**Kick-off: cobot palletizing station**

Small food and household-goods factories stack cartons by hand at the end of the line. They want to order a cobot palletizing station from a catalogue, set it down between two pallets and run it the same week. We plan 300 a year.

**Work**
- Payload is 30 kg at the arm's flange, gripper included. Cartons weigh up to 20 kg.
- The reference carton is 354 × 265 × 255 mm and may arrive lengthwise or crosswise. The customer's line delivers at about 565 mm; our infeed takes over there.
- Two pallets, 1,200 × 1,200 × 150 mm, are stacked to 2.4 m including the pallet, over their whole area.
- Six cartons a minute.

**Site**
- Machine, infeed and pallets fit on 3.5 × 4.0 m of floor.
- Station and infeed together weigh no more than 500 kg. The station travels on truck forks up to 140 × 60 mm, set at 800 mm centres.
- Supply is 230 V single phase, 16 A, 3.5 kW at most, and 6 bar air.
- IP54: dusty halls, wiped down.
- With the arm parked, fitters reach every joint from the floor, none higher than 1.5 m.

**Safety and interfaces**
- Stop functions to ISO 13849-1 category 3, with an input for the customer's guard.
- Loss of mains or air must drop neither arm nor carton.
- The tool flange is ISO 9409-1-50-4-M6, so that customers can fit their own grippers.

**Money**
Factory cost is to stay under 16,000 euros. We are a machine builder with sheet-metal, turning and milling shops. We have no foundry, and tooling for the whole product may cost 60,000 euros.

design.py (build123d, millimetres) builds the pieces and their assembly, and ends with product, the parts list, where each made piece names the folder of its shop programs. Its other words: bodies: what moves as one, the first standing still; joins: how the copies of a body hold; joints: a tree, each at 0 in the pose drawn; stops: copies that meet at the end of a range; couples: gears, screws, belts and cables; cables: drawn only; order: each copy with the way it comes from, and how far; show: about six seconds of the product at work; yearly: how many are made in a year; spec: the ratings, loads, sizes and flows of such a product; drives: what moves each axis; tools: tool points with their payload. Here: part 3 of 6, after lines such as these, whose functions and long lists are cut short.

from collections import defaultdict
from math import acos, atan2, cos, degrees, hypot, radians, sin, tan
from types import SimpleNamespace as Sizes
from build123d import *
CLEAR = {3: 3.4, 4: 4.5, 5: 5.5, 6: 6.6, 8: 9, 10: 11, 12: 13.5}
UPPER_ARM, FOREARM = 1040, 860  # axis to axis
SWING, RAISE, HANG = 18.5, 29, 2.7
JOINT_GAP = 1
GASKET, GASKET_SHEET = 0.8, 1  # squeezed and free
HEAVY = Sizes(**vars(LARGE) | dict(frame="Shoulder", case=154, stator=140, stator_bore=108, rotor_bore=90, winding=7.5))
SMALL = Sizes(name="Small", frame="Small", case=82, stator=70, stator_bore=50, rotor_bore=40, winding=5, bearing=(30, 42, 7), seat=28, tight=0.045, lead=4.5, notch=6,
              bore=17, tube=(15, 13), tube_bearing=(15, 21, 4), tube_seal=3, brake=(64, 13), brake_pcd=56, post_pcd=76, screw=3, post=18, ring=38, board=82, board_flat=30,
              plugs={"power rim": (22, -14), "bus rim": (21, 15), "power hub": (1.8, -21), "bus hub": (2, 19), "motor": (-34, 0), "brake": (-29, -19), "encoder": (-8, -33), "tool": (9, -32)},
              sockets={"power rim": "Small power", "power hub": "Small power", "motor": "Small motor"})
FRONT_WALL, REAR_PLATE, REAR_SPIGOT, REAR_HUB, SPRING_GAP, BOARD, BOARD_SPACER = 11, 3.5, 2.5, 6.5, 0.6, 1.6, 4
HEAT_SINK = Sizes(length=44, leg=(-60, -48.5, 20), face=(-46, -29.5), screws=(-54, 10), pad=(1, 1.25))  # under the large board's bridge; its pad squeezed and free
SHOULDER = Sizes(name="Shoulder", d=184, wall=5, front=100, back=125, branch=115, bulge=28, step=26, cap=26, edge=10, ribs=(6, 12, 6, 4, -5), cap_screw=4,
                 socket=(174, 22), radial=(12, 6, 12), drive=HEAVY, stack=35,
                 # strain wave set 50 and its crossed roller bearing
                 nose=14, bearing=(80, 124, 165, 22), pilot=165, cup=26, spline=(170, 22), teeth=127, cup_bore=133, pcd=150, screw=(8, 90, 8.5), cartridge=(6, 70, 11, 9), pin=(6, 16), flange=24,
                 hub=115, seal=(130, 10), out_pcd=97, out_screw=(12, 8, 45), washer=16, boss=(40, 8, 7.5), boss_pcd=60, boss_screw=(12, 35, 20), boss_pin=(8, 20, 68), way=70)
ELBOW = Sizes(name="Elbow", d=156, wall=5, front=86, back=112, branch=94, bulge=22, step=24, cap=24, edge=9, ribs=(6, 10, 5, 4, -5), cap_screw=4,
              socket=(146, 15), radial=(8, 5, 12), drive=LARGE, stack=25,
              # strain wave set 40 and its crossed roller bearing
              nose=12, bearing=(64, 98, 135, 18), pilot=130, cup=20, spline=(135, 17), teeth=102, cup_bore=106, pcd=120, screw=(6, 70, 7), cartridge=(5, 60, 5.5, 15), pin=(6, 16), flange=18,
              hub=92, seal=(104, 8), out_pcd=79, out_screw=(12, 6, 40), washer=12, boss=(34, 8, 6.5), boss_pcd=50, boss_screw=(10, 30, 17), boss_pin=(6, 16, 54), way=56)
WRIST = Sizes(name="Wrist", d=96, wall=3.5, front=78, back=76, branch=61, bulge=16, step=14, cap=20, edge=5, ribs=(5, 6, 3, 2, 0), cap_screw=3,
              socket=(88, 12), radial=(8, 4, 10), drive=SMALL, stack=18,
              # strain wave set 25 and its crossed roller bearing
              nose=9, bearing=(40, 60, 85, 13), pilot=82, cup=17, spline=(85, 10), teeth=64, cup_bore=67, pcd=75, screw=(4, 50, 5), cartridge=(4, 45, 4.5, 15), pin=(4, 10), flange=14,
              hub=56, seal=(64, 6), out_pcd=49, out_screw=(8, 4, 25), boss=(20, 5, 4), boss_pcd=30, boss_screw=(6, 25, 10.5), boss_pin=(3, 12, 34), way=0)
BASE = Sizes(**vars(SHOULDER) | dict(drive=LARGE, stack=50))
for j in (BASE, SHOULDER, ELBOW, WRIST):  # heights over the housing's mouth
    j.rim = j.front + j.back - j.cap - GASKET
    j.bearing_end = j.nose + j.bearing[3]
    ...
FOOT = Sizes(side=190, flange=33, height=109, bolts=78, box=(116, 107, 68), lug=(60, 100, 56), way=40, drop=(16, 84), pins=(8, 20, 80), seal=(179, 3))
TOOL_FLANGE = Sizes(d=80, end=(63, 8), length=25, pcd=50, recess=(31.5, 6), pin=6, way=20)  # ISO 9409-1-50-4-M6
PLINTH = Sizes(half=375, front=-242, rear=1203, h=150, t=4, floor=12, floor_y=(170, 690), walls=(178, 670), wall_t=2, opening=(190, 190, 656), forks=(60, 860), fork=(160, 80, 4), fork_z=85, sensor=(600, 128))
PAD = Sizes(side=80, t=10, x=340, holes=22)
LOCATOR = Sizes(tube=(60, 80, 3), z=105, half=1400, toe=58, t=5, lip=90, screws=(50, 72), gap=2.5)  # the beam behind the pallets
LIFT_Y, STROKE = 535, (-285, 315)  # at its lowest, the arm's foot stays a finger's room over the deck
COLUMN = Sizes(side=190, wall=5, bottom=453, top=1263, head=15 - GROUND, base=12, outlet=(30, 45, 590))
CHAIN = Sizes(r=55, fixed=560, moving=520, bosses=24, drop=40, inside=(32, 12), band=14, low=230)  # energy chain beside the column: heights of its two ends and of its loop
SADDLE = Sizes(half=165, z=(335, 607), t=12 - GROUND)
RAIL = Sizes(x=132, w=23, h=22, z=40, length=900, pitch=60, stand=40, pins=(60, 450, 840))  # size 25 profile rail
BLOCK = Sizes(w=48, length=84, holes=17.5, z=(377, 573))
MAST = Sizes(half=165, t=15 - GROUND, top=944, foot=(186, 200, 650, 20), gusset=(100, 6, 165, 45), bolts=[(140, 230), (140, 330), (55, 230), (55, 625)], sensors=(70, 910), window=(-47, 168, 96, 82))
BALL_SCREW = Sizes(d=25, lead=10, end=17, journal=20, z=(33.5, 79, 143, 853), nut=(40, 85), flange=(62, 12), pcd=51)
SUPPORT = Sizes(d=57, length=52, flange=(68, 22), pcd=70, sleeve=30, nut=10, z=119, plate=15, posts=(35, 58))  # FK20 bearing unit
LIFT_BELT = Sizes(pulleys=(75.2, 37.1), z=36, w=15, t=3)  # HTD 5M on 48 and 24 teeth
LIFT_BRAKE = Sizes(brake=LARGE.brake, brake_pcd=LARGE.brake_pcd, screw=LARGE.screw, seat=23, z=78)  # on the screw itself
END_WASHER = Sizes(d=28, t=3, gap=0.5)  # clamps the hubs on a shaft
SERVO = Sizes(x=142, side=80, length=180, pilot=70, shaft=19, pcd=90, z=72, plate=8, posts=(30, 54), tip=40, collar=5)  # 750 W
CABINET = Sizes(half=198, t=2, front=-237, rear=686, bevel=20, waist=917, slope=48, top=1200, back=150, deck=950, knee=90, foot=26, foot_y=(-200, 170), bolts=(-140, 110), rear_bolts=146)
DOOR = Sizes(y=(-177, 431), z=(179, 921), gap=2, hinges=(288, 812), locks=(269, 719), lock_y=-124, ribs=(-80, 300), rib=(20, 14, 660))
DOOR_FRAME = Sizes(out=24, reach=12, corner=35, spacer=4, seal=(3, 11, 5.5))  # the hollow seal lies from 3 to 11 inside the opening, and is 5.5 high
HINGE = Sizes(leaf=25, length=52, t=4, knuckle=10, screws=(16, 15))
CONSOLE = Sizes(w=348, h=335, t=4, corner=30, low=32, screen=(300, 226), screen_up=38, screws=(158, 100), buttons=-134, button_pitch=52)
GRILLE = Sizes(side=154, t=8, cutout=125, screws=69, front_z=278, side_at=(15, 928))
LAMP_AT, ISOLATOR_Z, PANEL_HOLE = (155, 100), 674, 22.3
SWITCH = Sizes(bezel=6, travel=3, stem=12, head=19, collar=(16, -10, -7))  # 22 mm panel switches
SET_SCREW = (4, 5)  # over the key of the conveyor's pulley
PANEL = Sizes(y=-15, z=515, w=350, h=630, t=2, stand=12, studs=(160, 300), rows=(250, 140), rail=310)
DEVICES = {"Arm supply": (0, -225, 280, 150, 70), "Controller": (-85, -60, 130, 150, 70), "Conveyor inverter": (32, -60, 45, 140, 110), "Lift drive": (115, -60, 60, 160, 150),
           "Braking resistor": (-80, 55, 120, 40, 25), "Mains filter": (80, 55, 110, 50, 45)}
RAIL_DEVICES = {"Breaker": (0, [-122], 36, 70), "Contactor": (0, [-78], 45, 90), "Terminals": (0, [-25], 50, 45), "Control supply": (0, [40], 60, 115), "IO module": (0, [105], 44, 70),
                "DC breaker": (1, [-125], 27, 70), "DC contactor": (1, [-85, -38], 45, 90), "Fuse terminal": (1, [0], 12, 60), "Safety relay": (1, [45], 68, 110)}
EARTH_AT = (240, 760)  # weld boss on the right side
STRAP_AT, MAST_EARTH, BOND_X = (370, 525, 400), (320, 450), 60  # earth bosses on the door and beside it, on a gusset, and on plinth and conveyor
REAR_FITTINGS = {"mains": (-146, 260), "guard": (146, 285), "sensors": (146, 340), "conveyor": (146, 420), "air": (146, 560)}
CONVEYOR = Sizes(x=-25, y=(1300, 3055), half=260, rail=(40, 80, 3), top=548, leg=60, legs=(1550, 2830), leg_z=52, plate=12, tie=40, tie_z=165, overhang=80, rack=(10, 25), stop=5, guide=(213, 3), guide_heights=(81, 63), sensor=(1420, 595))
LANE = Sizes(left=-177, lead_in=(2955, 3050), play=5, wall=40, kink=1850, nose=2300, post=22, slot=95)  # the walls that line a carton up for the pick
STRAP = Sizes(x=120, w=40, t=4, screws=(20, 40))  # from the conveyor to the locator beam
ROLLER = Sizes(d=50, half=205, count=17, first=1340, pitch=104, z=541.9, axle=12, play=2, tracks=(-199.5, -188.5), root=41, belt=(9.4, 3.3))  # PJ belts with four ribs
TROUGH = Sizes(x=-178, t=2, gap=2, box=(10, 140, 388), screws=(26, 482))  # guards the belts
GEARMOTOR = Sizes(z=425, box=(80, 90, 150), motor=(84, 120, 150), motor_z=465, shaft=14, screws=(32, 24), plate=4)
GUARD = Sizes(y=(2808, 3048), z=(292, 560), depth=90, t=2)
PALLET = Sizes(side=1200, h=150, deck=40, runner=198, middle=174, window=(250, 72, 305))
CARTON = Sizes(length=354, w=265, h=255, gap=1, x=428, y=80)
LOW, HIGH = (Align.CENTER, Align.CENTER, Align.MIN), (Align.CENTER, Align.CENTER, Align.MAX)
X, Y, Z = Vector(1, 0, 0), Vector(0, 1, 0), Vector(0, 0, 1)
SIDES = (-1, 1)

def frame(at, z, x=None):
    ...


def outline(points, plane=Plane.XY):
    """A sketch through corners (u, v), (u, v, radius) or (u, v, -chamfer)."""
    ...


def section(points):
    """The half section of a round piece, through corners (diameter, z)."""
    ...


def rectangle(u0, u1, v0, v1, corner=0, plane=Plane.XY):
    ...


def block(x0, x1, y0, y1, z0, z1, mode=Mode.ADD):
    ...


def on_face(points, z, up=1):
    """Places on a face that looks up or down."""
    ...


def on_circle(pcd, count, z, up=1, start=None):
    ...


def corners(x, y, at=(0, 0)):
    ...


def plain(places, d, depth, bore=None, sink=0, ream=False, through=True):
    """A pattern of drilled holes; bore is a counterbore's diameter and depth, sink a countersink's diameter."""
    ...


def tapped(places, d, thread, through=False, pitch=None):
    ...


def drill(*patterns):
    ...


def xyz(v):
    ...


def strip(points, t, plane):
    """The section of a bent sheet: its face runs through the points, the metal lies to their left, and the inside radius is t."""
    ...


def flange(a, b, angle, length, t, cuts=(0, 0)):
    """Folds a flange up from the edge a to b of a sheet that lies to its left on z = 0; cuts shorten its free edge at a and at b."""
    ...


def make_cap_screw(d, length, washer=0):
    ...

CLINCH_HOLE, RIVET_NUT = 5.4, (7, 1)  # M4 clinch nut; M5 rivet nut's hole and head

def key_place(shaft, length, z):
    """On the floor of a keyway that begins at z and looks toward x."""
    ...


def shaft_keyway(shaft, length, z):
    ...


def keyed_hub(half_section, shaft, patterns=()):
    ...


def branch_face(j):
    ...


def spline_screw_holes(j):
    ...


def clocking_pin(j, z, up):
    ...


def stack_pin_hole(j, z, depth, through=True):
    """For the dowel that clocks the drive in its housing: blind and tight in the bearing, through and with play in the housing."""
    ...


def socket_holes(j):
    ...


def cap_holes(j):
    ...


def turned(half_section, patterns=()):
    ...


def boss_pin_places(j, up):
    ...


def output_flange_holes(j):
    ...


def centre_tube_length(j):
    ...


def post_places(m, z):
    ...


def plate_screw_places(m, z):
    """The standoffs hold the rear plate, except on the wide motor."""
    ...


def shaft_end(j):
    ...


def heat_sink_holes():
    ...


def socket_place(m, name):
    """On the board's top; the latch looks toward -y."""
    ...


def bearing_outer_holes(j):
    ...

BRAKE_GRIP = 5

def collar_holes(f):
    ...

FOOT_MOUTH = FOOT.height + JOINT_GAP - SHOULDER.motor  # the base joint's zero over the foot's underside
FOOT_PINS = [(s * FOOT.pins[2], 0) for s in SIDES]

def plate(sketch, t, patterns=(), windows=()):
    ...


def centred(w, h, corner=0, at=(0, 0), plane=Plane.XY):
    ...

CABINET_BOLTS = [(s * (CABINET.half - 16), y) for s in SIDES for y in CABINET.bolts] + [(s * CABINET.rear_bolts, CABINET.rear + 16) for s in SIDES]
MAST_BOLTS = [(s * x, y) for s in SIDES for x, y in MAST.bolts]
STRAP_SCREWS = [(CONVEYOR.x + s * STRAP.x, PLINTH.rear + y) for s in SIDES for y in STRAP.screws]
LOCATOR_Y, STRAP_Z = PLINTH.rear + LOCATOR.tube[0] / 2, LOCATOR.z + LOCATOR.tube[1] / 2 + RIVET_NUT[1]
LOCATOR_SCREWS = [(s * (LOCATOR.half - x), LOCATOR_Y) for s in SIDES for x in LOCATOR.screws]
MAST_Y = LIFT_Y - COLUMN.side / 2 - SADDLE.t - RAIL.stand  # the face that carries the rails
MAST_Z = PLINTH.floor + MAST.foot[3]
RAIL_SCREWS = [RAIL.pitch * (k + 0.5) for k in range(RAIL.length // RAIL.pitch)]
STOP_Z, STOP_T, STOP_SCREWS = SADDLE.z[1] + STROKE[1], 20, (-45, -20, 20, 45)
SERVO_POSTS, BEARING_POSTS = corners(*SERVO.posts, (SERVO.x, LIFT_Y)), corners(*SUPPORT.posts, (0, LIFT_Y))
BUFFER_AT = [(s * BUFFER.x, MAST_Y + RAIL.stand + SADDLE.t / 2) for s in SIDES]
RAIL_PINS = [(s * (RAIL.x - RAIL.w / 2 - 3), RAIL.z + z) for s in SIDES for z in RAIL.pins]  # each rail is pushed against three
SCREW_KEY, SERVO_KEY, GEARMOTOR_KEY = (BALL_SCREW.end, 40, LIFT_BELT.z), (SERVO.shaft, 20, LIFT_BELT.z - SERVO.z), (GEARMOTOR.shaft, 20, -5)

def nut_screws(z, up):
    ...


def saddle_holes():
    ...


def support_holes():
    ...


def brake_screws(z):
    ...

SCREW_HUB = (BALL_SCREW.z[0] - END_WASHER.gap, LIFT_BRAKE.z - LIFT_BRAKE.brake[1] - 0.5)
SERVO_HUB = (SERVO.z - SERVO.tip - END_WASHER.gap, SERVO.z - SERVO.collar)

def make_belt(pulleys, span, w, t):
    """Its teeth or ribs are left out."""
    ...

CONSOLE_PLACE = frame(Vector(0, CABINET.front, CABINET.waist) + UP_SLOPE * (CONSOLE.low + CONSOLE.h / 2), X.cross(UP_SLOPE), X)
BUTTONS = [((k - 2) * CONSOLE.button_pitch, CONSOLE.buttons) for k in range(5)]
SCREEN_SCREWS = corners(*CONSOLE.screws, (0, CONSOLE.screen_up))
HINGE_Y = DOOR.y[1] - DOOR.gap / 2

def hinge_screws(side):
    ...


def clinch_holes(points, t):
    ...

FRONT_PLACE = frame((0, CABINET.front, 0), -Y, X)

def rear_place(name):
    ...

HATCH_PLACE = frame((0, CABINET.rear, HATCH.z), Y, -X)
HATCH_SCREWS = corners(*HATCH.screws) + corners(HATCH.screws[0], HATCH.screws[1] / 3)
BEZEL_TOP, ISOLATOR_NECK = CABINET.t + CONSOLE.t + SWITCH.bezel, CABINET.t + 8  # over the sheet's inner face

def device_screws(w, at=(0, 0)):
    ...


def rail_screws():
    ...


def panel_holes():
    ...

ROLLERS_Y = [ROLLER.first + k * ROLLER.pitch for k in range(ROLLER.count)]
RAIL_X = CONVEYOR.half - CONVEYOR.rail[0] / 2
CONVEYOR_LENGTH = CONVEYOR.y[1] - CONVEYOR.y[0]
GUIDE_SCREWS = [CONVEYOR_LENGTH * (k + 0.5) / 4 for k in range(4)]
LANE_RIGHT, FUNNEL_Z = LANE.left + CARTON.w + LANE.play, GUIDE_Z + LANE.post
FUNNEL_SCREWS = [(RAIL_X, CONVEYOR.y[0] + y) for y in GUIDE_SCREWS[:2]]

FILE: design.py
def make_rack():
    c, r, (t, h) = CONVEYOR, ROLLER.axle / 2 + 0.3, CONVEYOR.rack
    slots = [p for y in ROLLERS_Y[::-1] for p in ((y + r, c.top), (y + r, ROLLER.z - ROLLER.axle / 2, 5), (y - r, ROLLER.z - ROLLER.axle / 2, 5), (y - r, c.top))]
    return plate(outline([(c.y[0] + 10, c.top - h), (c.y[1] - 10, c.top - h), (c.y[1] - 10, c.top), *slots, (c.y[0] + 10, c.top)]), t)


def make_guide(side):
    """The right one ends where the funnel begins."""
    (inner, t), high, start = CONVEYOR.guide, CONVEYOR.guide_heights[side > 0], (LANE.nose + 5 - CONVEYOR.y[0]) * (side > 0)
    with BuildPart() as guide:
        extrude(strip([(inner, high), (inner, 0), (CONVEYOR.half - 4, 0)], t, Plane.XZ.offset(-start)), start - CONVEYOR_LENGTH)
        drill(plain(on_face([(RAIL_X, y) for y in GUIDE_SCREWS if y > start], t), CLEAR[5], t))
    return guide.part


def kinked_walls(start, kink, end, t):
    """Two edges for flanges, with a relief between them; the sheet lies to their left."""
    start, kink, end = (Vector(*p) for p in (start, kink, end))
    before, after = (kink + (p - kink).normalized() * t / 2 for p in (start, end))
    inward = Z.cross(after - before).normalized() * t
    return [(start, before), (after, end)], [(p.X, p.Y) for p in (start, before, before + inward, after + inward, after, end)]


def funnel_holes():
    return [plain([frame((LANE_RIGHT + CONVEYOR.guide[1], CONVEYOR.sensor[0], CONVEYOR.sensor[1] - FUNNEL_Z), X)], 12.5, CONVEYOR.guide[1])]


def make_funnel():
    """Its slots set the lane for cartons from 265 to 354 wide."""
    c, (inner, t) = CONVEYOR, CONVEYOR.guide
    edge = LANE_RIGHT + 2 * t
    walls, rim = kinked_walls((inner + 2 * t + 1, LANE.nose), (edge, LANE.kink), (edge, c.y[0] + 5), t)
    with BuildPart() as funnel:
        slots = [centred(LANE.slot + CLEAR[5], CLEAR[5], 2.5, (x + 3 - LANE.slot / 2, y)) for x, y in FUNNEL_SCREWS]
        add(plate(outline([*rim, (c.half - 4, c.y[0] + 5, 5), (c.half - 4, LANE.nose, 5)]), t, windows=slots))
        for a, b in walls:
            flange(tuple(a), tuple(b), 90, LANE.wall - 2 * t, t)
        drill(*funnel_holes())
    return funnel.part


def make_strap():
    s, end = STRAP, CONVEYOR.legs[0] - CONVEYOR.tie / 2 - PLINTH.rear
    return plate(outline([(-s.w / 2, 8, 5), (s.w / 2, 8, 5), (s.w / 2, end), (-s.w / 2, end)]), s.t, [plain(on_face([(0, y) for y in s.screws], s.t), CLEAR[5], s.t)])


def leg_plate_holes():
    return [tapped(on_face([(0, 0)], CONVEYOR.plate), 12, CONVEYOR.plate, True)]


def make_leg_plate():
    return plate(centred(CONVEYOR.leg, CONVEYOR.leg, 3), CONVEYOR.plate, leg_plate_holes())


def make_levelling_foot():
    return turned(section([(0, 0), (90, 0, -2), (90, 33, -4), (20, 36), (20, 42), (12, 42), (12, 90), (0, 90)]))


def make_end_stop():
    c = CONVEYOR
    half = c.half - c.rail[0] + c.rail[2]
    return plate(rectangle(-half, half, c.top - c.rail[1], c.top + 60, 4), c.stop)


def make_rail_plug():
    """It lies flush in the rail's end, and its screw spreads it."""
    w, h, wall = CONVEYOR.rail
    with BuildPart() as plug:
        extrude(centred(w - 2 * wall + 0.04, h - 2 * wall + 0.04, wall / 2), -15)
        extrude(centred(w - 2 * wall - 5, h - 2 * wall - 5, 1, plane=Plane.XY.offset(-3)), -12, mode=Mode.SUBTRACT)
        with Locations((0, h / 2 - 15)):
            add(make_cap_screw(4, 3))
    return plug.part


def make_roller_tube():
    """Its head carries two belts; their grooves are left out."""
    r, hub, head = ROLLER, ROLLER.axle + 0.06, ROLLER.tracks[1] + ROLLER.belt[0] / 2 + 0.8
    inside = [(hub, r.half), (hub, r.half - 14), (r.d - 3, r.half - 14), (r.d - 3, head + 10), (hub, head + 10), (hub, -r.half)]
    return turned(section([(r.root, -r.half, -0.5), (r.root, head), (r.d, head, -1), (r.d, r.half, -1), *inside]))


def make_roller_axle():
    r, end = ROLLER, CONVEYOR.half - CONVEYOR.rail[0] - ROLLER.play
    half = [(r.axle, r.half + 0.05), (18, r.half + 0.05), (18, r.half + 2), (r.axle, r.half + 2), (r.axle, end), (0, end)]
    return turned(section(half + [(d, -z) for d, z in half[::-1]]))


def make_roller_belt(span):
    return make_belt((ROLLER.root, ROLLER.root), span, *ROLLER.belt)


TROUGH_Z, LAST_ROLLER = CONVEYOR.top - CONVEYOR.rail[1], CONVEYOR.y[1] - ROLLERS_Y[-1]
BOX_SCREWS = [(LAST_ROLLER + s * TROUGH.screws[0], TROUGH.screws[1]) for s in SIDES]


def make_trough():
    """A comb between the rollers, drawn from the conveyor's far end, with a floor and an end folded toward the rail."""
    c, t, r, top = CONVEYOR, TROUGH.t, ROLLER.d / 2 + TROUGH.gap, ROLLER.z + ROLLER.d / 2 - TROUGH.gap
    low, belt = TROUGH_Z + 2 * t, TROUGH.x - ROLLER.tracks[0]
    slots = [p for u in (c.y[1] - y for y in ROLLERS_Y) for p in ((u + r, top), (u + r, ROLLER.z - r, r - 1), (u - r, ROLLER.z - r, r - 1), (u - r, top))]
    with BuildPart() as trough:
        extrude(outline([(3 * t, low), (CONVEYOR_LENGTH, low), (CONVEYOR_LENGTH, top), *slots, (2 * t, top), (2 * t, low + t), (3 * t, low + t)]), t)
        flange((3 * t, low), (CONVEYOR_LENGTH, low), 90, c.half - c.rail[0] + TROUGH.x - 2 * t - 1, t)
        flange((2 * t, top), (2 * t, low + t), 90, c.guide[0] + TROUGH.x - 2 * t - 1, t)
        block(LAST_ROLLER - r - 6, LAST_ROLLER + r + 6, TROUGH_Z, low, belt - 9, belt + 9, Mode.SUBTRACT)
        drill(*clinch_holes(BOX_SCREWS, t))
    return trough.part


def make_belt_lid():
    """Its inner edge is folded up as the lane's left wall, with a lead-in."""
    t, outer, (kink, end) = TROUGH.t, -CONVEYOR.guide[0], LANE.lead_in
    edge = LANE.left - 2 * t
    walls, rim = kinked_walls((edge, CONVEYOR.y[0] + 5), (edge, kink), (outer + 2, end), t)
    with BuildPart() as lid:
        extrude(outline([*rim, (outer, end), (outer, CONVEYOR.y[0] + 5)]), t)
        for a, b in walls:
            flange(tuple(a), tuple(b), 90, LANE.wall - 2 * t, t)
    return lid.part


def make_pulley_box():
    t, top = TROUGH.t, TROUGH_Z - 1
    a, b, low = TROUGH.box[0] + 2 * t, TROUGH.box[1] - 2 * t, TROUGH.box[2] + 2 * t
    leg, ear = CONVEYOR.half + TROUGH.x - t - 1, TROUGH.screws[1] + 9
    with BuildPart() as box:
        extrude(outline([(a + t, low), (b - t, low), (b - t, low + t), (b, low + t), (b, top), (b - t, top), (b - t, ear, 3), (a + t, ear, 3), (a + t, top), (a, top), (a, low + t), (a + t, low + t)]), t)
        flange((a + t, low), (b - t, low), 90, leg, t)
        flange((b, low + t), (b, top), 90, leg, t)
        flange((a, top), (a, low + t), 90, leg, t)
        drill(plain(on_face(BOX_SCREWS, t), CLEAR[4], t))
    return box.part


PULLEY_END, SET_SCREW_Z = 17, 11
GEARMOTOR_REACH = CONVEYOR.half + GEARMOTOR.plate + ROLLER.tracks[0]  # from its face to the belt's middle


def set_screw_hole():
    return tapped([frame((GEARMOTOR.shaft / 2 + 7, 0, SET_SCREW_Z), X)], SET_SCREW[0], 5, True)


def make_drive_pulley():
    """Its grooves are left out."""
    bore, half = GEARMOTOR.shaft + 0.03, ROLLER.belt[0] / 2 + 1.3
    hub = GEARMOTOR.shaft + 14
    return keyed_hub(section([(bore, -half), (ROLLER.root, -half, -0.5), (ROLLER.root, half, -0.5), (hub, half), (hub, PULLEY_END), (bore, PULLEY_END)]), GEARMOTOR.shaft, [set_screw_hole()])


def gearmotor_holes():
    return tapped(on_face(corners(*GEARMOTOR.screws), 0), 6, 12)


def make_gearmotor():
    """The output lies along z, the motor along x."""
    (deep, w, h), (thick, high, long), rise = GEARMOTOR.box, GEARMOTOR.motor, GEARMOTOR.motor_z - GEARMOTOR.z
    with BuildPart() as case:
        extrude(rectangle(-w / 2, w / 2, -50, h - 50, 6), -deep)
        extrude(centred(high, thick, -8, (rise, -thick / 2 - 1), Plane.YZ.offset(w / 2)), long)
        drill(gearmotor_holes(), plain(on_face([(0, 0)], 0), GEARMOTOR.shaft + 0.06, 60))
        with Locations((0, 0, -20)):
            Cylinder(20, 20, align=HIGH, mode=Mode.SUBTRACT)
    return case.part


def make_gearmotor_shaft():
    (d, length, start), end = GEARMOTOR_KEY, GEARMOTOR_REACH + PULLEY_END
    with BuildPart() as shaft:
        revolve(section([(0, -58), (d, -58), (d, -39.97), (39, -39.97), (39, -20.03), (d, -20.03), (d, end, -0.5), (0, end)]), Axis.Z)
        shaft_keyway(d, length, GEARMOTOR_REACH + start)
    return shaft.part


def make_motor_plate():
    g, y, z, slot = GUARD, ROLLERS_Y[-1], GEARMOTOR.z, GEARMOTOR.shaft / 2 + 2
    low, high, front = g.z[0] + g.t, g.z[1] - g.t, g.y[0] + g.t
    shape = [(front, low, 3), (g.y[1], low), (g.y[1], z - slot), (y - slot, z - slot, 8), (y - slot, z + slot, 8), (g.y[1], z + slot), (g.y[1], high), (front, high, 3)]
    return plate(outline(shape), GEARMOTOR.plate, [plain(on_face(corners(*GEARMOTOR.screws, (y, z)), GEARMOTOR.plate), CLEAR[6], GEARMOTOR.plate)])

def make_guard():
    g, t = GUARD, GUARD.t
    (a, b), (low, high), leg = (g.y[0] + 2 * t, g.y[1]), (g.z[0] + 2 * t, g.z[1] - 2 * t), g.depth - 2 * t
    with BuildPart() as guard:
        extrude(outline([(a + t, low), (b, low), (b, high), (a + t, high), (a + t, high - t), (a, high - t), (a, low + t), (a + t, low + t)]), t)
        flange((a + t, low), (b, low), 90, leg, t)
        flange((b, high), (a + t, high), 90, leg, t)
        flange((a, high - t), (a, low + t), 90, leg, t)
    return guard.part


# ---------------------------------------------------------------- what the station works on
def make_pallet():
    p, half = PALLET, PALLET.side / 2
    with BuildPart() as pallet:
        Box(p.side, p.side, p.h, align=LOW)
        for s in SIDES:
            block(-half, half, s * p.middle / 2, s * (half - p.runner), 0, p.h - p.deck, Mode.SUBTRACT)
            block(s * p.window[2] - p.window[0] / 2, s * p.window[2] + p.window[0] / 2, -half, half, p.h - p.deck - p.window[1], p.h - p.deck, Mode.SUBTRACT)
    return pallet.part


def make_carton():
    with BuildPart() as carton:
        Box(CARTON.length, CARTON.w, CARTON.h, align=LOW)
        chamfer(carton.edges(), 2)
        with Locations((0, 0, 4)):
            Box(CARTON.length - 8, CARTON.w - 8, CARTON.h - 8, align=LOW, mode=Mode.SUBTRACT)
    return carton.part


# ---------------------------------------------------------------- where each copy stands, on which body, and how it gets there
PLACES, BODIES, JOINS, ORDER = defaultdict(list), defaultdict(list, frame=[]), [], []
JOINTS, COUPLES, DRIVES, STOPS = [], [], [], []


def put(piece, place, body):
    PLACES[piece].append(place)
    BODIES[body].append(f"{piece}-{len(PLACES[piece])}")
    return BODIES[body][-1]


def axis_of(place, v=Z):
    return (place * Pos(v)).position - place.position


def bring(steps, copies, way=None, travel=0, **more):
    steps.append({"put": list(copies), **({"from": xyz(way), "travel": travel} if way and steps else {}), **more})
    return copies


def fit(steps, piece, place, body, way=None, travel=0, to=(), how="weld"):
    """Puts one copy in as the next step, and joins it to others."""
    copy, = bring(steps, [put(piece, place, body)], way, travel)
    JOINS.extend([copy, other, how] for other in to)
    return copy


def fit_all(steps, piece, places, body, travel, way=None):
    """Copies that each come along their own z, or all one way."""
    by_way = defaultdict(list)
    for place in places:
        by_way[tuple(xyz(way or axis_of(place)))].append(put(piece, place, body))
    return [copy for v, copies in by_way.items() for copy in bring(steps, copies, Vector(v), travel)]


def screws(steps, d, length, places, body, kind="Screw"):
    return fit_all(steps, f"{kind} M{d}x{length}", places, body, length + 2)


def screws_in(steps, h, base, d, length, body, kind="Screw"):
    """Screws in the counterbores or countersinks of a hole pattern."""
    down = (h.sink - 2.24 * d) / 2 if h.sink else h.bore[1] if h.bore else 0
    return fit_all(steps, f"{'Flat screw' if h.sink else kind} M{d}x{length}", [base * p * Pos(0, 0, -down) for p in h.places], body, length + down + 2)


def clinch_nuts(steps, sheet, places, body="frame"):
    JOINS.extend([nut, sheet, "press"] for nut in fit_all(steps, "Clinch nut", places, body, 5))


def earth_point(steps, boss, body="frame"):
    """A lug and its screw on the face of a boss."""
    fit(steps, "Earth lug", boss, body, axis_of(boss), 20)
    fit(steps, "Screw M6x10", boss * Pos(0, 0, 1), body, axis_of(boss), 20)


def built_aside(steps, name, inner, way=None, travel=0, **more):
    steps.append({"group": name, "steps": inner})
    steps.append({"put": ["@" + name], **({"from": xyz(way), "travel": travel} if way and len(steps) > 1 else {}), **more})


def hinge(name, on, moves, place, limits=None, **more):
    JOINTS.append({"name": name, "type": "hinge", "on": on, "moves": moves, "at": xyz(place.position), "axis": xyz(axis_of(place)), **({"range": limits} if limits else {}), **more})


def upright_y(y, way=1):
    """For a plate drawn in x and z that stands across the station."""
    return frame((0, y, 0), Y * way, X * -way)


def upright_x(x):
    """For a plate drawn in y and z that stands along the station."""
    return frame((x, 0, 0), X, Y)


BOND_PLACES = [frame((BOND_X, PLINTH.rear + LOCATOR.tube[0] + PANEL.stand, LOCATOR.z), Y, X), frame((BOND_X, CONVEYOR.legs[0] - CONVEYOR.tie / 2 - PANEL.stand, CONVEYOR.tie_z), -Y, X)]


# The plinth: MIG welded
def place_plinth():
    p, k, s = PLINTH, LOCATOR, []
    deck = fit(s, "Plinth deck", Pos(), "frame")
    for place in on_face(CABINET_BOLTS, p.h - p.t, -1):
        fit(s, "Weld boss", place, "frame", -Z, p.h, [deck])
    for y in p.forks:
        fit(s, "Fork pocket", frame((p.t - p.half, y, p.fork_z), X, Y), "frame", -Z, 130, [deck])
    walls = [fit(s, "Plinth wall", upright_y(y), "frame", -Z, p.h, [deck]) for y in p.walls]
    fit(s, "Plinth floor", Pos(), "frame", -Z, 20, [deck, *walls])
    front = fit(s, "Plinth end", upright_y(p.front + p.t, -1), "frame", -Y, 20, [deck])
    rear = fit(s, "Plinth end", upright_y(p.rear - p.t), "frame", Y, 20, [deck])
    beam = fit(s, "Locator beam", frame((-k.half, LOCATOR_Y, k.z), X, Y), "frame", Y, 20, [rear])
    for side in SIDES:
        fit(s, "Anchor pad", frame((side * PAD.x, p.front, PAD.side / 2), -Y, X), "frame", -Y, 20, [front])
    fit(s, "Weld boss", BOND_PLACES[0] * Pos(0, 0, -PANEL.stand), "frame", Y, 20, [beam])
    earth_point(s, BOND_PLACES[0])
    JOINS.extend([nut, beam, "crimp"] for nut in fit_all(s, "Rivet nut", on_face(STRAP_SCREWS + LOCATOR_SCREWS, STRAP_Z - RIVET_NUT[1]), "frame", 15))
    for side in SIDES:
        fit(s, "Locator foot", frame((side * k.half, LOCATOR_Y, 0), Z, X * side), "frame", X * side, k.lip + 10)
    screws(s, 5, 16, on_face(LOCATOR_SCREWS, STRAP_Z + k.t), "frame")
    built_aside(ORDER, "plinth", s)
    fit_all(ORDER, "Light sensor", [frame((side * p.half, *p.sensor), X * side) for side in SIDES], "frame", 60)
    for side in SIDES:
        bring(ORDER, [put("Sensor nut", frame((side * (p.half - p.t), *p.sensor), X * -side, Y), "frame")], path=[[-side * (p.half - 100), 0, 0], [0, 0, 60]])


MAST_EARTH_PLACE = frame((MAST.gusset[0] + MAST.gusset[1] / 2 + PANEL.stand, *MAST_EARTH), X, Y)


CHAIN_Y = (LIFT_Y + COLUMN.outlet[1] - 2 * CHAIN.r, LIFT_Y + COLUMN.outlet[1])
CHAIN_ENDS = [frame((CABINET.t + PANEL.stand - CABINET.half, CHAIN_Y[0], CHAIN.fixed), X, Y), frame((-COLUMN.side / 2 - PANEL.stand, CHAIN_Y[1], CHAIN.moving), -X, -Y)]


def chain_bosses(end, z):
    return [end * Pos(0, y, z) for y in (0, CHAIN.bosses)]


def fit_pulley(steps, name, axis, hub, body):
    pulley = fit(steps, name, axis * Pos(0, 0, LIFT_BELT.z), body, -Z, 40)
    fit(steps, "End washer", washer := axis * frame((0, 0, hub[0]), -Z, X), body, -Z, 10)
    screws(steps, 6, 16, [washer * Pos(0, 0, END_WASHER.t)], body)
    return pulley


def place_lift():
    s, axis, face = [], Pos(0, LIFT_Y), upright_y(MAST_Y)
    foot = fit(s, "Mast foot", Pos(0, 0, PLINTH.floor), "frame")
    mast = fit(s, "Mast", upright_y(MAST_Y - MAST.t), "frame", Z, 20, [foot])
    for side in SIDES:
        gusset = fit(s, "Gusset", frame((side * MAST.gusset[0] - MAST.gusset[1] / 2, MAST_Y - MAST.t, MAST_Z), X, Y), "frame", -Y, 200, [foot, mast])
    fit(s, "Weld boss", MAST_EARTH_PLACE * Pos(0, 0, -PANEL.stand), "frame", X, 20, [gusset])
    earth_point(s, MAST_EARTH_PLACE)
    JOINS.extend([pin, mast, "press"] for pin in fit_all(s, "Dowel 6x16", [face * Pos(*p, -11) for p in RAIL_PINS], "frame", 16))
    for side in SIDES:
        rail = face * Pos(side * RAIL.x, RAIL.z)
        fit(s, "Rail", rail, "frame", Y, 30)
        screws(s, 6, 25, [rail * Pos(0, y, RAIL.h - 9) for y in RAIL_SCREWS], "frame")
    fit_all(s, "Proximity sensor", [face * Pos(0, z, RAIL.stand - 2) for z in MAST.sensors], "frame", 60)
    fit_all(s, "Sensor nut", [face * Pos(0, z) for z in MAST.sensors], "frame", 60)
    fit_all(s, "Buffer", on_face(BUFFER_AT, MAST_Z), "frame", 20)
    b, seat = [], axis * Pos(0, 0, SUPPORT.z)
    fit(b, "Bearing plate", seat * Pos(0, 0, -SUPPORT.plate), "frame")
    bring(b, [put("Screw bearing housing", seat, "frame"), put("Screw bearing inner", seat, "ball screw")], Z, 45)
    screws_in(b, support_holes(), seat, 6, 25, "frame")
    screw, nut = bring(b, [put("Ball screw", axis, "ball screw"), put("Ball nut", axis * Pos(0, 0, COLUMN.bottom), "column")], Z, 100)
    fit(b, "Key 5x5x40", axis * key_place(*SCREW_KEY), "ball screw", X, 10)
    fit(b, "Brake mount", axis * Pos(0, 0, LIFT_BRAKE.z), "frame", -Z, 75)
    brake = frame((0, LIFT_Y, LIFT_BRAKE.z), -Z, X)
    bring(b, [put("Lift brake", brake, "frame"), put("Lift brake disc", brake, "ball screw")], -Z, 50)
    screws(b, LIFT_BRAKE.screw, 40, [brake * p for p in brake_screws(BRAKE_GRIP)], "frame")
    big = fit_pulley(b, "Screw pulley", axis, SCREW_HUB, "ball screw")
    fit_all(s, "Bearing post", on_face(BEARING_POSTS, MAST_Z), "frame", 20)
    built_aside(s, "ball screw", b, Z, 80)
    fit_all(s, "Washer screw M8x30", on_face(BEARING_POSTS, SUPPORT.z), "frame", 35)
    top = SERVO.z - SERVO.plate
    fit_all(s, "Servo post", on_face(SERVO_POSTS, MAST_Z), "frame", 20)
    servo = Pos(SERVO.x, LIFT_Y, SERVO.z)
    m = []
    case, rotor = bring(m, [put("Lift servo", servo, "frame"), put("Lift servo rotor", servo, "lift motor")])
    fit(m, "Key 6x6x20", servo * key_place(*SERVO_KEY), "lift motor", X, 10)
    small = fit_pulley(m, "Motor pulley", Pos(SERVO.x, LIFT_Y), SERVO_HUB, "lift motor")
    fit(s, "Servo plate", Pos(SERVO.x, LIFT_Y, top), "frame", Z, 20)
    fit_all(s, "Washer screw M8x20", on_face(SERVO_POSTS, SERVO.z), "frame", 25)
    built_aside(s, "lift motor", m, Z, 60)
    screws(s, 6, 16, [servo * p for p in on_circle(SERVO.pcd, 4, 10)], "frame")
    belt, = bring(s, [put("Lift belt", axis * Pos(0, 0, LIFT_BELT.z), "frame")], in_place="wound")  # endless: it slips on from under both pulleys
    for z in BLOCK.z:
        fit_all(s, "Rail block", [face * Pos(side * RAIL.x, z) for side in SIDES], "column", RAIL.z + RAIL.length - z + BLOCK.length, Z)
    built_aside(ORDER, "mast", s, Z, 200)
    screws(ORDER, 10, 30, on_face(MAST_BOLTS, MAST_Z), "frame")
    c = []
    tube = fit(c, "Column", axis * Pos(0, 0, COLUMN.bottom + COLUMN.base), "column")
    fit(c, "Column base", axis * Pos(0, 0, COLUMN.bottom), "column", -Z, 20, [tube])
    head = fit(c, "Column head", axis * Pos(0, 0, COLUMN.top - COLUMN.head), "column", Z, 20, [tube])
    fit(c, "Saddle", saddle := upright_y(LIFT_Y - COLUMN.side / 2 - SADDLE.t), "column", -Y, 20, [tube])
    for place in chain_bosses(CHAIN_ENDS[1], -PANEL.stand):
        fit(c, "Weld boss", place, "column", -X, 20, [tube])
    JOINS.extend([pin, head, "press"] for pin in fit_all(c, "Hard dowel 8x20", [axis * p for p in on_face(FOOT_PINS, COLUMN.top - FOOT.pins[1] / 2)], "column", 15))
    fit(c, "Cable cleat", CHAIN_ENDS[1], "column", -X, 20)
    screws(c, 6, 10, chain_bosses(CHAIN_ENDS[1], 3), "column")
    fit(c, "Grommet", frame((-COLUMN.side / 2, LIFT_Y + COLUMN.outlet[1], COLUMN.outlet[2]), -X), "column", -X, 20, [tube], "snap")
    built_aside(ORDER, "column", c, Z, 620)
    screws_in(ORDER, saddle_holes()[0], saddle, 6, 18, "column")
    screws(ORDER, 6, 25, [axis * p for p in nut_screws(COLUMN.bottom - BALL_SCREW.flange[1], -1)], "column")
    fit(ORDER, "Lift stop", Pos(0, MAST_Y, STOP_Z), "frame", Z, 400)
    screws(ORDER, 8, 30, [frame((x, MAST_Y - MAST.t, STOP_Z + STOP_T / 2), -Y) for x in STOP_SCREWS], "frame")
    JOINTS.append({"name": "lift", "type": "slide", "on": "frame", "moves": "column", "at": [0, LIFT_Y, COLUMN.bottom], "axis": [0, 0, 1], "range": list(STROKE)})
    STOPS.extend({"joint": "lift", "at": end, "between": ["Saddle-1", stop]} for end, stop in zip(STROKE, ("Buffer-1", "Lift stop-1")))
    hinge("ball screw", "frame", "ball screw", axis * Pos(0, 0, SUPPORT.z))
    hinge("lift motor", "frame", "lift motor", servo)
    COUPLES.append({"follows": "ball screw", "drive": "lift", "ratio": -360 / BALL_SCREW.lead, "between": [screw, nut], "unit": True})
    COUPLES.append({"follows": "lift motor", "drive": "ball screw", "between": [small, big], "belt": belt})
    DRIVES.append({"joint": "lift", "by": [case, rotor], "rated": 2700, "peak": 8000, "speed": 100, "brake": True})


PANEL_PLACE = frame((CABINET.half - CABINET.t - PANEL.stand, PANEL.y, PANEL.z), -X, -Y)
SIDE_GRILLE, FRONT_GRILLE = frame((CABINET.half, *GRILLE.side_at), X, Y), FRONT_PLACE * Pos(0, GRILLE.front_z)
LAMPS = on_face([(side * LAMP_AT[0], LAMP_AT[1]) for side in SIDES], CABINET.top)


EARTH_PLACE = frame((PANEL_PLACE.position.X, *EARTH_AT), -X, -Y)
STRAP_PLACES = [frame((CHAIN_ENDS[0].position.X, y, STRAP_AT[2]), X, Y) for y in STRAP_AT[:2]]  # on the door and on the side
PANEL_FACE = PANEL_PLACE * Pos(0, 0, PANEL.t)


def place_cabinet():
    c, t, s = CABINET, CABINET.t, []

    def from_below(piece, places, way, bodies=("frame",)):
        """What is fitted from inside comes up through the open bottom."""
        return bring(s, [put(name, place, body) for place in places for name, body in zip(piece.split(", "), bodies)], path=[xyz(way), [0, 0, PLINTH.h - c.top - 150]])

    # TIG welded at the corners, and ground flush
    right = fit(s, "Right side", upright_x(c.half), "frame")
    for place in [PANEL_PLACE * Pos(p) for p in corners(*PANEL.studs)] + [EARTH_PLACE]:
        fit(s, "Weld boss", place * Pos(0, 0, -PANEL.stand), "frame", -X, 20, [right])
    inner = []
    deck = fit(inner, "Cabinet deck", Pos(), "frame")
    clinch_nuts(inner, deck, [HATCH_PLACE * p for p in on_face(HATCH_SCREWS, -t, -1)])
    built_aside(s, "deck", inner, -X, 420)
    JOINS.append([deck, right, "weld"])
    front = fit(s, "Cabinet front", Pos(), "frame", -X, 420, [right, deck])
    inner = []
    left = fit(inner, "Left side", upright_x(-c.half), "frame")
    spacer = fit(inner, "Door spacer", upright_x(t - c.half), "frame", X, 30, [left])
    stop_x = t + DOOR_FRAME.spacer - c.half
    stop = fit(inner, "Door stop", upright_x(stop_x), "frame", X, 30, [spacer])
    clinch_nuts(inner, stop, [upright_x(stop_x + t) * Pos(p) for p in hinge_screws(1)])
    for place in (*chain_bosses(CHAIN_ENDS[0], 0), STRAP_PLACES[1]):
        fit(inner, "Weld boss", place * Pos(0, 0, -PANEL.stand), "frame", X, 20, [left])
    built_aside(s, "left side", inner, -X, 40)
    JOINS.extend([[left, deck, "weld"], [left, front, "weld"]])
    fit(s, "Door seal", upright_x(stop_x - DOOR_FRAME.seal[2]), "frame", -X, 10, [stop], "glue")
    JOINS.append([*from_below("Column wiper", [Pos(0, LIFT_Y, c.deck - 2 * t)], -Z * 10), deck, "glue"])
    for place in LAMPS:
        from_below("Lamp holder", [place * Pos(0, 0, -t)], -Z * 25)
        bring(s, [put("Lamp base", place, "frame"), put("Lamp dome", place * Pos(0, 0, 18), "frame")], Z, 25)
    out = axis_of(CONSOLE_PLACE)
    fit(s, "Console plate", CONSOLE_PLACE, "frame", out, 20)
    from_below("Touchscreen", [CONSOLE_PLACE], -out * 20)
    for p in on_face(SCREEN_SCREWS, -t - 4, -1):
        from_below("Screw M4x10", [CONSOLE_PLACE * p], -out * 60)
    for at, name in zip(BUTTONS, ("Stop", "Red", "Yellow", "Green", "Selector")):
        place, body = CONSOLE_PLACE * Pos(*at, -t), name.lower() + " button"
        pair = from_below(f"{name} contact block, {name} button", [place], -out * 32, ("frame", body))
        fit(s, "Stop collar" if name == "Stop" else "Button bezel", place * Pos(0, 0, t + CONSOLE.t), "frame", out, 20)
        if name == "Selector":
            hinge(body, "frame", body, place, [-90, 0], holds_by=pair)
        else:
            hinge(body, "frame", body, place, [-SWITCH.travel, 0], type="slide", holds_by=pair)  # its own spring returns it, or its latch keeps it
            STOPS.extend({"joint": body, "at": end, "between": pair} for end in (-SWITCH.travel, 0))
        if name == "Stop":
            fit(s, "Stop mushroom", place * Pos(0, 0, BEZEL_TOP), body, out, 20)
    place = FRONT_PLACE * Pos(0, ISOLATOR_Z, -t)
    pair = from_below("Isolator, Isolator shaft", [place], Y * 25, ("frame", "isolator"))
    fit(s, "Isolator plate", place * Pos(0, 0, t), "frame", -Y, 20)
    fit(s, "Isolator knob", place * Pos(0, 0, ISOLATOR_NECK + 0.5), "isolator", -Y, 20, pair[1:], "press")  # it has a square socket and a screw
    hinge("isolator", "frame", "isolator", place, [0, 90], holds_by=pair)
    for place in (SIDE_GRILLE, FRONT_GRILLE):
        fit(s, "Filter fan", place, "frame", axis_of(place), 60)
        from_below("Screw M4x6", [place * p for p in on_face(corners(GRILLE.screws, GRILLE.screws), -t, -1)], -axis_of(place) * 60)
    for name in list(REAR_FITTINGS)[::-1]:
        fit(s, "Air coupling" if name == "air" else "Cable gland", rear_place(name), "frame", Y, 20)
        from_below("Air unit" if name == "air" else "Gland nut", [rear_place(name) * Pos(0, 0, -t if name == "air" else -t - 5)], -Y * 20)
    from_below("Cable cleat", CHAIN_ENDS[:1], X * 5)
    for place in chain_bosses(CHAIN_ENDS[0], 3):
        from_below("Screw M6x10", [place], X * 90)
    for place in (EARTH_PLACE, STRAP_PLACES[1]):
        from_below("Earth lug", [place], axis_of(place) * 15)
        from_below("Screw M6x10", [place * Pos(0, 0, 1)], axis_of(place) * 30)
    inner, fixed = [], []
    door = fit(inner, "Door", upright_x(-c.half), "door")
    for y in DOOR.ribs:
        fit(inner, "Door rib", upright_x(t - c.half) * Pos(y, sum(DOOR.z) / 2), "door", X, 20, [door])
    fit(inner, "Weld boss", STRAP_PLACES[0] * Pos(0, 0, -PANEL.stand), "door", X, 20, [door])
    clinch_nuts(inner, door, [upright_x(t - c.half) * Pos(p) for p in hinge_screws(-1)], "door")
    earth_point(inner, STRAP_PLACES[0], "door")
    for z in DOOR.hinges:
        place = frame((-c.half, HINGE_Y, z), -X, Y)
        bring(inner, [put("Hinge leaf", place, "frame"), put("Door hinge leaf", place, "door")], -X, 20)
        screws(inner, 4, 8, [place * Pos(-HINGE.screws[0], k * HINGE.screws[1], HINGE.t) for k in SIDES], "door", "Flat screw")
        fixed += [place * Pos(HINGE.screws[0], k * HINGE.screws[1], HINGE.t) for k in SIDES]
    built_aside(s, "door", inner, -X, 60)
    screws(s, 4, 16, fixed, "frame", "Flat screw")
    JOINTS.append({"name": "door", "type": "hinge", "on": "frame", "moves": "door", "at": [-c.half - HINGE.knuckle / 2, HINGE_Y, DOOR.hinges[0]], "axis": [0, 0, -1],
                   "range": [0, 110], "after": {"left pallet": PALLET.side, "lock 1": 90, "lock 2": 90}, "holds_by": "hand"})
    for k, z in enumerate(DOOR.locks[::-1], 1):
        place = frame((-c.half, DOOR.lock_y, z), -X, -Y)
        barrel, cam = from_below("Lock barrel, Lock cam", [place], X * 40, ("door", f"lock {k}"))
        fit(s, "Lock bezel", place, "door", -X, 20)
        hinge(f"lock {k}", "door", f"lock {k}", place, [0, 90], holds_by=[barrel, cam])
    built_aside(ORDER, "cabinet", s, Z, COLUMN.top - PLINTH.h + 20)
    fit_all(ORDER, "Washer screw M6x16", on_face(CABINET_BOLTS[-2:], PLINTH.h + t), "frame", 20)
    fit(ORDER, "Hatch gasket", HATCH_PLACE, "frame", Y, 40)
    fit(ORDER, "Hatch", HATCH_PLACE * Pos(0, 0, GASKET), "frame", Y, 40)
    screws(ORDER, 4, 8, [HATCH_PLACE * Pos(*p, GASKET + t) for p in HATCH_SCREWS], "frame")
    opened = {copy: [-DOOR.y[1], 2 * DOOR.y[1], 0] for body in ("door", "lock 1", "lock 2") for copy in BODIES[body]}
    for p in on_face(CABINET_BOLTS[:-2], PLINTH.h + t):
        bring(ORDER, [put("Washer screw M6x16", p, "frame")], path=[[0, 0, 80], [0, -p.position.Y, 0], [-420, 0, 0]], aside=opened)
    inner = []
    sheet = fit(inner, "Electrical plate", PANEL_PLACE, "frame")
    clinch_nuts(inner, sheet, [PANEL_PLACE * p * frame((0, 0, -PANEL.t), -Z, X) for p in panel_holes()[0].places])
    rails = fit_all(inner, "DIN rail", [PANEL_FACE * Pos(0, y) for y in PANEL.rows], "frame", 20)
    screws(inner, 4, 6, [PANEL_FACE * Pos(*p, 1) for p in rail_screws()], "frame")
    for name, (x, y, w, _, _) in DEVICES.items():
        fit(inner, name, PANEL_FACE * Pos(x, y), "frame", -X, 160)
        fit_all(inner, "Screw M4x6", [PANEL_FACE * Pos(*p, 2) for p in device_screws(w, (x, y))], "frame", 160)
    for name, (row, places, _, _) in RAIL_DEVICES.items():
        for x in places:
            fit(inner, name, PANEL_FACE * Pos(x, PANEL.rows[row]), "frame", -X, 160, [rails[row]], "snap")
    built_aside(ORDER, "electrics", inner, path=[[-100, 0, 0], [0, 40, 0], [-350, 0, 0]], aside=opened)
    bring(ORDER, [put("Screw M6x10", PANEL_FACE * Pos(p), "frame") for p in corners(*PANEL.studs)], path=[[-200, 0, 0], [0, 40, 0], [-250, 0, 0]], aside=opened)


ACROSS = Vector(sin(radians(SWING)), -cos(radians(SWING)), 0)  # along the shoulder, elbow and first wrist axes
OUT = ACROSS.cross(Z)
UPPER_WAY = OUT * cos(radians(RAISE)) + Z * sin(radians(RAISE))
FORE_WAY = OUT * sin(radians(HANG)) - Z * cos(radians(HANG))
FOOT_PLACE = Pos(0, LIFT_Y, COLUMN.top)
WRIST_STEP = WRIST.front + JOINT_GAP + WRIST.branch
SHOULDER_AT = FOOT_PLACE.position + Z * (FOOT.height + JOINT_GAP + SHOULDER.branch)
ROOT_AT = SHOULDER_AT + ACROSS * (2 * SHOULDER.front + JOINT_GAP)
KNEE_AT = ROOT_AT + UPPER_WAY * UPPER_ARM
FORE_AT = KNEE_AT - ACROSS * (2 * ELBOW.front + JOINT_GAP)
WRIST1_AT = FORE_AT + FORE_WAY * FOREARM
WRIST2_AT = WRIST1_AT - ACROSS * WRIST_STEP
WRIST3_AT = WRIST2_AT + OUT * WRIST_STEP


def mouth(j, centre, axis, branch):
    return frame(centre - axis * j.front, axis, branch)


SHOULDER_SHELL, FORE_SHELL = mouth(SHOULDER, SHOULDER_AT, -ACROSS, -Z), mouth(ELBOW, FORE_AT, -ACROSS, FORE_WAY)
# Each axis: its size, its housing's place, the way the x of its output flange points, the bodies of housing and output, ratio, range, torques and speed
AXES = {
    "base": Sizes(j=BASE, place=frame(FOOT_PLACE.position + Z * FOOT_MOUTH, Z, ACROSS), out=X, case="shoulder", output="column", ratio=120, turn=(-180, 180), torque=(680, 1400), speed=120),
    "shoulder": Sizes(j=SHOULDER, place=mouth(SHOULDER, ROOT_AT, ACROSS, UPPER_WAY), out=-Z, case="upper arm", output="shoulder", ratio=160, turn=(-180, 180), torque=(1050, 1500), speed=100),
    "elbow": Sizes(j=ELBOW, place=mouth(ELBOW, KNEE_AT, ACROSS, -UPPER_WAY), out=FORE_WAY, case="upper arm", output="forearm", ratio=160, turn=(-165, 165), torque=(480, 840), speed=120),
    "wrist 1": Sizes(j=WRIST, place=mouth(WRIST, WRIST1_AT, ACROSS, -FORE_WAY), out=-OUT, case="forearm", output="wrist 1", ratio=100, turn=(-180, 180), torque=(87, 200), speed=180),
    "wrist 2": Sizes(j=WRIST, place=mouth(WRIST, WRIST2_AT, -OUT, ACROSS), out=Z, case="wrist 1", output="wrist 2", ratio=100, turn=(-180, 180), torque=(87, 200), speed=180),
    "wrist 3": Sizes(j=WRIST, place=mouth(WRIST, WRIST3_AT, Z, -OUT), out=X, case="wrist 2", output="gripper", ratio=100, turn=(-360, 360), torque=(87, 200), speed=180),
}
for a in AXES.values():
    a.out_place = frame(a.place.position, axis_of(a.place), a.out)
TOOL_PLACE = AXES["wrist 3"].out_place * Pos(0, 0, -JOINT_GAP - TOOL_FLANGE.length)
POSE = {"base": 90 + SWING, "shoulder": 90 - RAISE, "elbow": 90 + RAISE - HANG}


def close_housing(steps, j, place, body):
    up = axis_of(place)
    fit(steps, f"{j.name} gasket", place * Pos(0, 0, j.rim), body, up, 10)
    fit(steps, f"{j.name} cap", cap := place * Pos(0, 0, j.rim + GASKET), body, up, 10)
    screws_in(steps, cap_holes(j), cap, j.cap_screw, 16 if j.cap_screw == 4 else 14, body)


def place_drive(name):
    """Motor, brake, reducer and output bearing as one cartridge: its steps, and the copies that drive the joint."""
    a, rotor_body = AXES[name], name + " rotor"
    j, m, up, size = a.j, a.j.drive, axis_of(a.place), a.j.name
    at, out_at = (lambda z: a.place * Pos(0, 0, z)), (lambda z: a.out_place * Pos(0, 0, z))
    own, s, r = "Base" if j is BASE else size, [], []
    case = fit(s, f"{own} motor housing", at(j.motor), a.case)
    stator = fit(s, f"{own} stator", at(j.motor + j.stack_start), a.case, up, j.case_length, [case], "glue")
    shaft = fit(r, f"{own} rotor shaft", at(j.motor), rotor_body)
    rotor = fit(r, f"{own} rotor", at(j.motor + j.stack_start), rotor_body, up, j.case_length + 30, [shaft], "glue")
    fit(r, f"{m.name} tube seal", at(j.motor + 2 - j.spline[1] + m.tube_seal) * Rot(180, 0, 0), rotor_body, -up, 8, [shaft], "press")
    for z, way in ((j.motor + FRONT_WALL - m.bearing[2], -up), (j.plate - REAR_HUB, up)):
        bring(r, [put(f"{m.name} bearing outer", at(z), a.case), inner := put(f"{m.name} bearing inner", at(z), rotor_body)], way, 45)
        JOINS.append([inner, shaft, "press"])
    built_aside(s, name + " rotor", r, up, j.case_length + j.spline[1])
    fit(s, f"{m.name} wave washer", at(j.plate - REAR_HUB + m.bearing[2]), a.case, up, 30)
    fit(s, f"{m.frame} rear plate", at(j.plate), a.case, up, 40)
    if m is HEAVY:
        screws(s, m.screw, 12, [a.place * p for p in plate_screw_places(m, j.plate + REAR_PLATE)], a.case)
    fit_all(s, f"{m.frame} standoff", [a.place * p for p in post_places(m, j.plate + REAR_PLATE)], a.case, 16)
    wave = fit(s, f"{size} wave generator {a.ratio}", at(j.motor), rotor_body, -up, 30, [shaft], "press")  # the shaft's rear end takes the thrust
    brake = at(j.plate + REAR_PLATE)
    _, disc = bring(s, [put(f"{m.name} brake", brake, a.case), put(f"{m.name} brake disc", brake, rotor_body)], up, 30)
    JOINS.append([disc, shaft, "press"])
    screws(s, m.screw, 10, [brake * p for p in on_circle(m.brake_pcd, 3, BRAKE_GRIP)], a.case)
    nest = at(j.motor + shaft_end(j) - m.tube_bearing[2])  # the brake's hub narrows this seat, so the bearing is bonded in after it
    outer, _ = bring(s, [put(f"{m.name} tube bearing outer", nest, rotor_body), put(f"{m.name} tube bearing inner", nest, a.output)], up, 8)
    JOINS.append([outer, shaft, "glue"])
    fit(s, f"{m.name} motor encoder ring", at(j.ring), rotor_body, up, 10, [shaft], "glue")
    fit(s, f"{size} circular spline {a.ratio}", at(j.motor - j.spline[1]), a.case, -up, 30)
    flex = fit(s, f"{size} flexspline {a.ratio}", out_at(0), a.output, -up, 30)
    fit(s, f"{size} cup housing", at(j.bearing_end), a.case, -up, j.cup + 15)
    race, _ = bring(s, [put(f"{size} output bearing outer", at(j.nose), a.case), put(f"{size} output bearing inner", out_at(j.nose), a.output)], -up, 15)
    screws_in(s, bearing_outer_holes(j)[0], at(j.nose), *j.cartridge[:2], a.case)
    fit(s, "Dowel {}x{}".format(*j.pin), a.place * stack_pin_hole(j, j.nose + j.pin[1] / 2, 0).places[0], a.case, -up, 12, [race], "press")
    return s, Sizes(stator=stator, rotor=rotor, wave=wave, flex=flex)

def place_boards(steps, name):
    a = AXES[name]
    j, m, up = a.j, a.j.drive, axis_of(a.place)
    if m is not SMALL:
        plate_face = a.place * Pos(0, 0, j.plate + REAR_PLATE)
        sink = fit(steps, "Heat sink", plate_face, a.case, up, 70)
        screws_in(steps, heat_sink_holes()[0], plate_face, m.screw, 25, a.case)
        fit(steps, "Gap pad", a.place * Pos(0, 0, j.board - HEAT_SINK.pad[0]), a.case, up, 50, [sink], "glue")
    fit(steps, f"{m.name} encoder board", a.place * Pos(0, 0, j.reader), a.case, up, 60)
    fit_all(steps, f"{m.name} spacer", [a.place * p for p in post_places(m, j.reader + BOARD)], a.case, 10)
    b, place = [], a.place * Pos(0, 0, j.board)
    board = fit(b, f"{m.name} drive board", place, a.case)
    sockets = {use: fit(b, f"{kind} socket", place * socket_place(m, use), a.case, up, 10, [board], "solder") for use, kind in m.sockets.items()}
    built_aside(steps, name + " board", b, up, 50)
    screws(steps, m.screw, 12, [a.place * p for p in post_places(m, j.board + BOARD)], a.case)
    for use in ("motor", "power rim", *[outlet(name)] * (name != "wrist 3")):
        fit(steps, f"{m.sockets[use]} plug", place * socket_place(m, use), a.case, up, 20, [sockets[use]], "snap")


def outlet(name):
    """The socket whose lead goes down a joint's centre tube."""
    return "wrist outlet" if name == "elbow" else "power hub"


def place_joint(name):
    """The steps that build one joint on the bench."""
    a, rotor_body = AXES[name], name + " rotor"
    j, m, up, size = a.j, a.j.drive, axis_of(a.place), a.j.name
    (s, drive), o, steps = place_drive(name), [], []
    if j is BASE:
        steps = s
        holder = fit(steps, "Base seal ring", a.place, a.case, -up, 15)
    else:
        holder = fit(steps, f"{size} housing", a.place, a.case)
        lift = j.step * 1.25 + j.wall - j.nose + 2  # then it steps aside into the bulge, to pass the cap's bosses
        built_aside(steps, name + " drive", s, path=[xyz(up * lift), xyz(axis_of(a.place, X) * -j.bulge / 2), xyz(up * j.rim)])
    screws_in(steps, spline_screw_holes(j), a.place, *j.screw[:2], a.case, "High-tensile screw" if j is ELBOW else "Screw")
    fit(steps, f"{size} shaft seal", a.place * Pos(0, 0, 1), a.case, -up, 15, [holder], "press")
    flange_copy = fit(o, f"{size} output flange", a.out_place, a.output)
    tube = fit(o, f"{'Base' if j is BASE else size} centre tube", a.out_place, a.output, up, j.boss_face + 10, [flange_copy], "glue")
    d, length, _ = j.boss_pin
    pins = fit_all(o, f"Hard dowel {d}x{length}", [a.out_place * p * Pos(0, 0, -length / 2) for p in boss_pin_places(j, 1)], a.output, length)
    JOINS.extend([pin, flange_copy, "press"] for pin in pins)
    if j.way:
        fit(o, "Dowel 6x16", a.out_place * clocking_pin(j, 9 - j.proud, -1)[0], a.output, -up, 20, [flange_copy], "press")
    built_aside(steps, name + " output", o, -up, centre_tube_length(j) + 5)
    boss, ring_holes = output_flange_holes(j)[:2]
    screws_in(steps, boss, a.out_place, *j.boss_screw[:2], a.output, kind="High-tensile screw")
    if not j.way:
        screws_in(steps, ring_holes, a.out_place, *j.out_screw[1:], a.output)
    fit(steps, f"{m.name} output encoder ring", a.place * Pos(0, 0, j.ring + 2), a.output, up, 60, [tube], "glue")
    place_boards(steps, name)
    if j is not BASE:
        close_housing(steps, j, a.place, a.case)
    carried = j in (BASE, SHOULDER)  # the motor rides on the link that it moves
    on, moves = (a.output, a.case) if carried else (a.case, a.output)
    hinge(name, on, moves, a.place * Pos(0, 0, j.nose + j.bearing[3] / 2), [limit - POSE.get(name, 0) for limit in a.turn])
    hinge(rotor_body, a.case, rotor_body, a.place * Pos(0, 0, j.motor))
    COUPLES.append({"follows": rotor_body, "drive": name, "ratio": a.ratio if carried else -a.ratio, "between": [drive.wave, drive.flex], "unit": True})
    DRIVES.append({"joint": name, "by": [drive.stator, drive.rotor], "rated": a.torque[0], "peak": a.torque[1], "speed": a.speed, "brake": True})
    return steps


def radial_screws(steps, j, face, body):
    screws_in(steps, socket_holes(j), face, *j.radial[1:], body)


def place_driven_housing(steps, name, piece, place):
    a = AXES[name]
    fit(steps, piece, place, a.output, axis_of(place), 15)
    screws(steps, *a.j.out_screw[1:], [place * p for p in on_circle(a.j.out_pcd, a.j.out_screw[0], a.j.nose)], a.output, "High-tensile washer screw")
    close_housing(steps, a.j, place, a.output)


def place_link(body, tube_name, near, far, first, last):
    """A tube with its two fittings: (name, sizes, the housing's place) each."""
    s = []
    faces = [place * branch_face(f.joint) for _, f, place in (near, far)]
    tube = fit(s, tube_name, faces[0] * Pos(0, 0, near[1].length - near[1].depth), body)
    for (name, f, _), face in zip((near, far), faces):
        fit(s, name, face, body, -axis_of(face), f.depth + 5, [tube], "glue")
        screws_in(s, collar_holes(f), face, *f.screw, body)
    way = axis_of(faces[0])
    built_aside(ORDER, body, s, way, 30)
    radial_screws(ORDER, near[1].joint, faces[0], body)
    built_aside(ORDER, first, last, way, 30)
    radial_screws(ORDER, far[1].joint, faces[1], body)
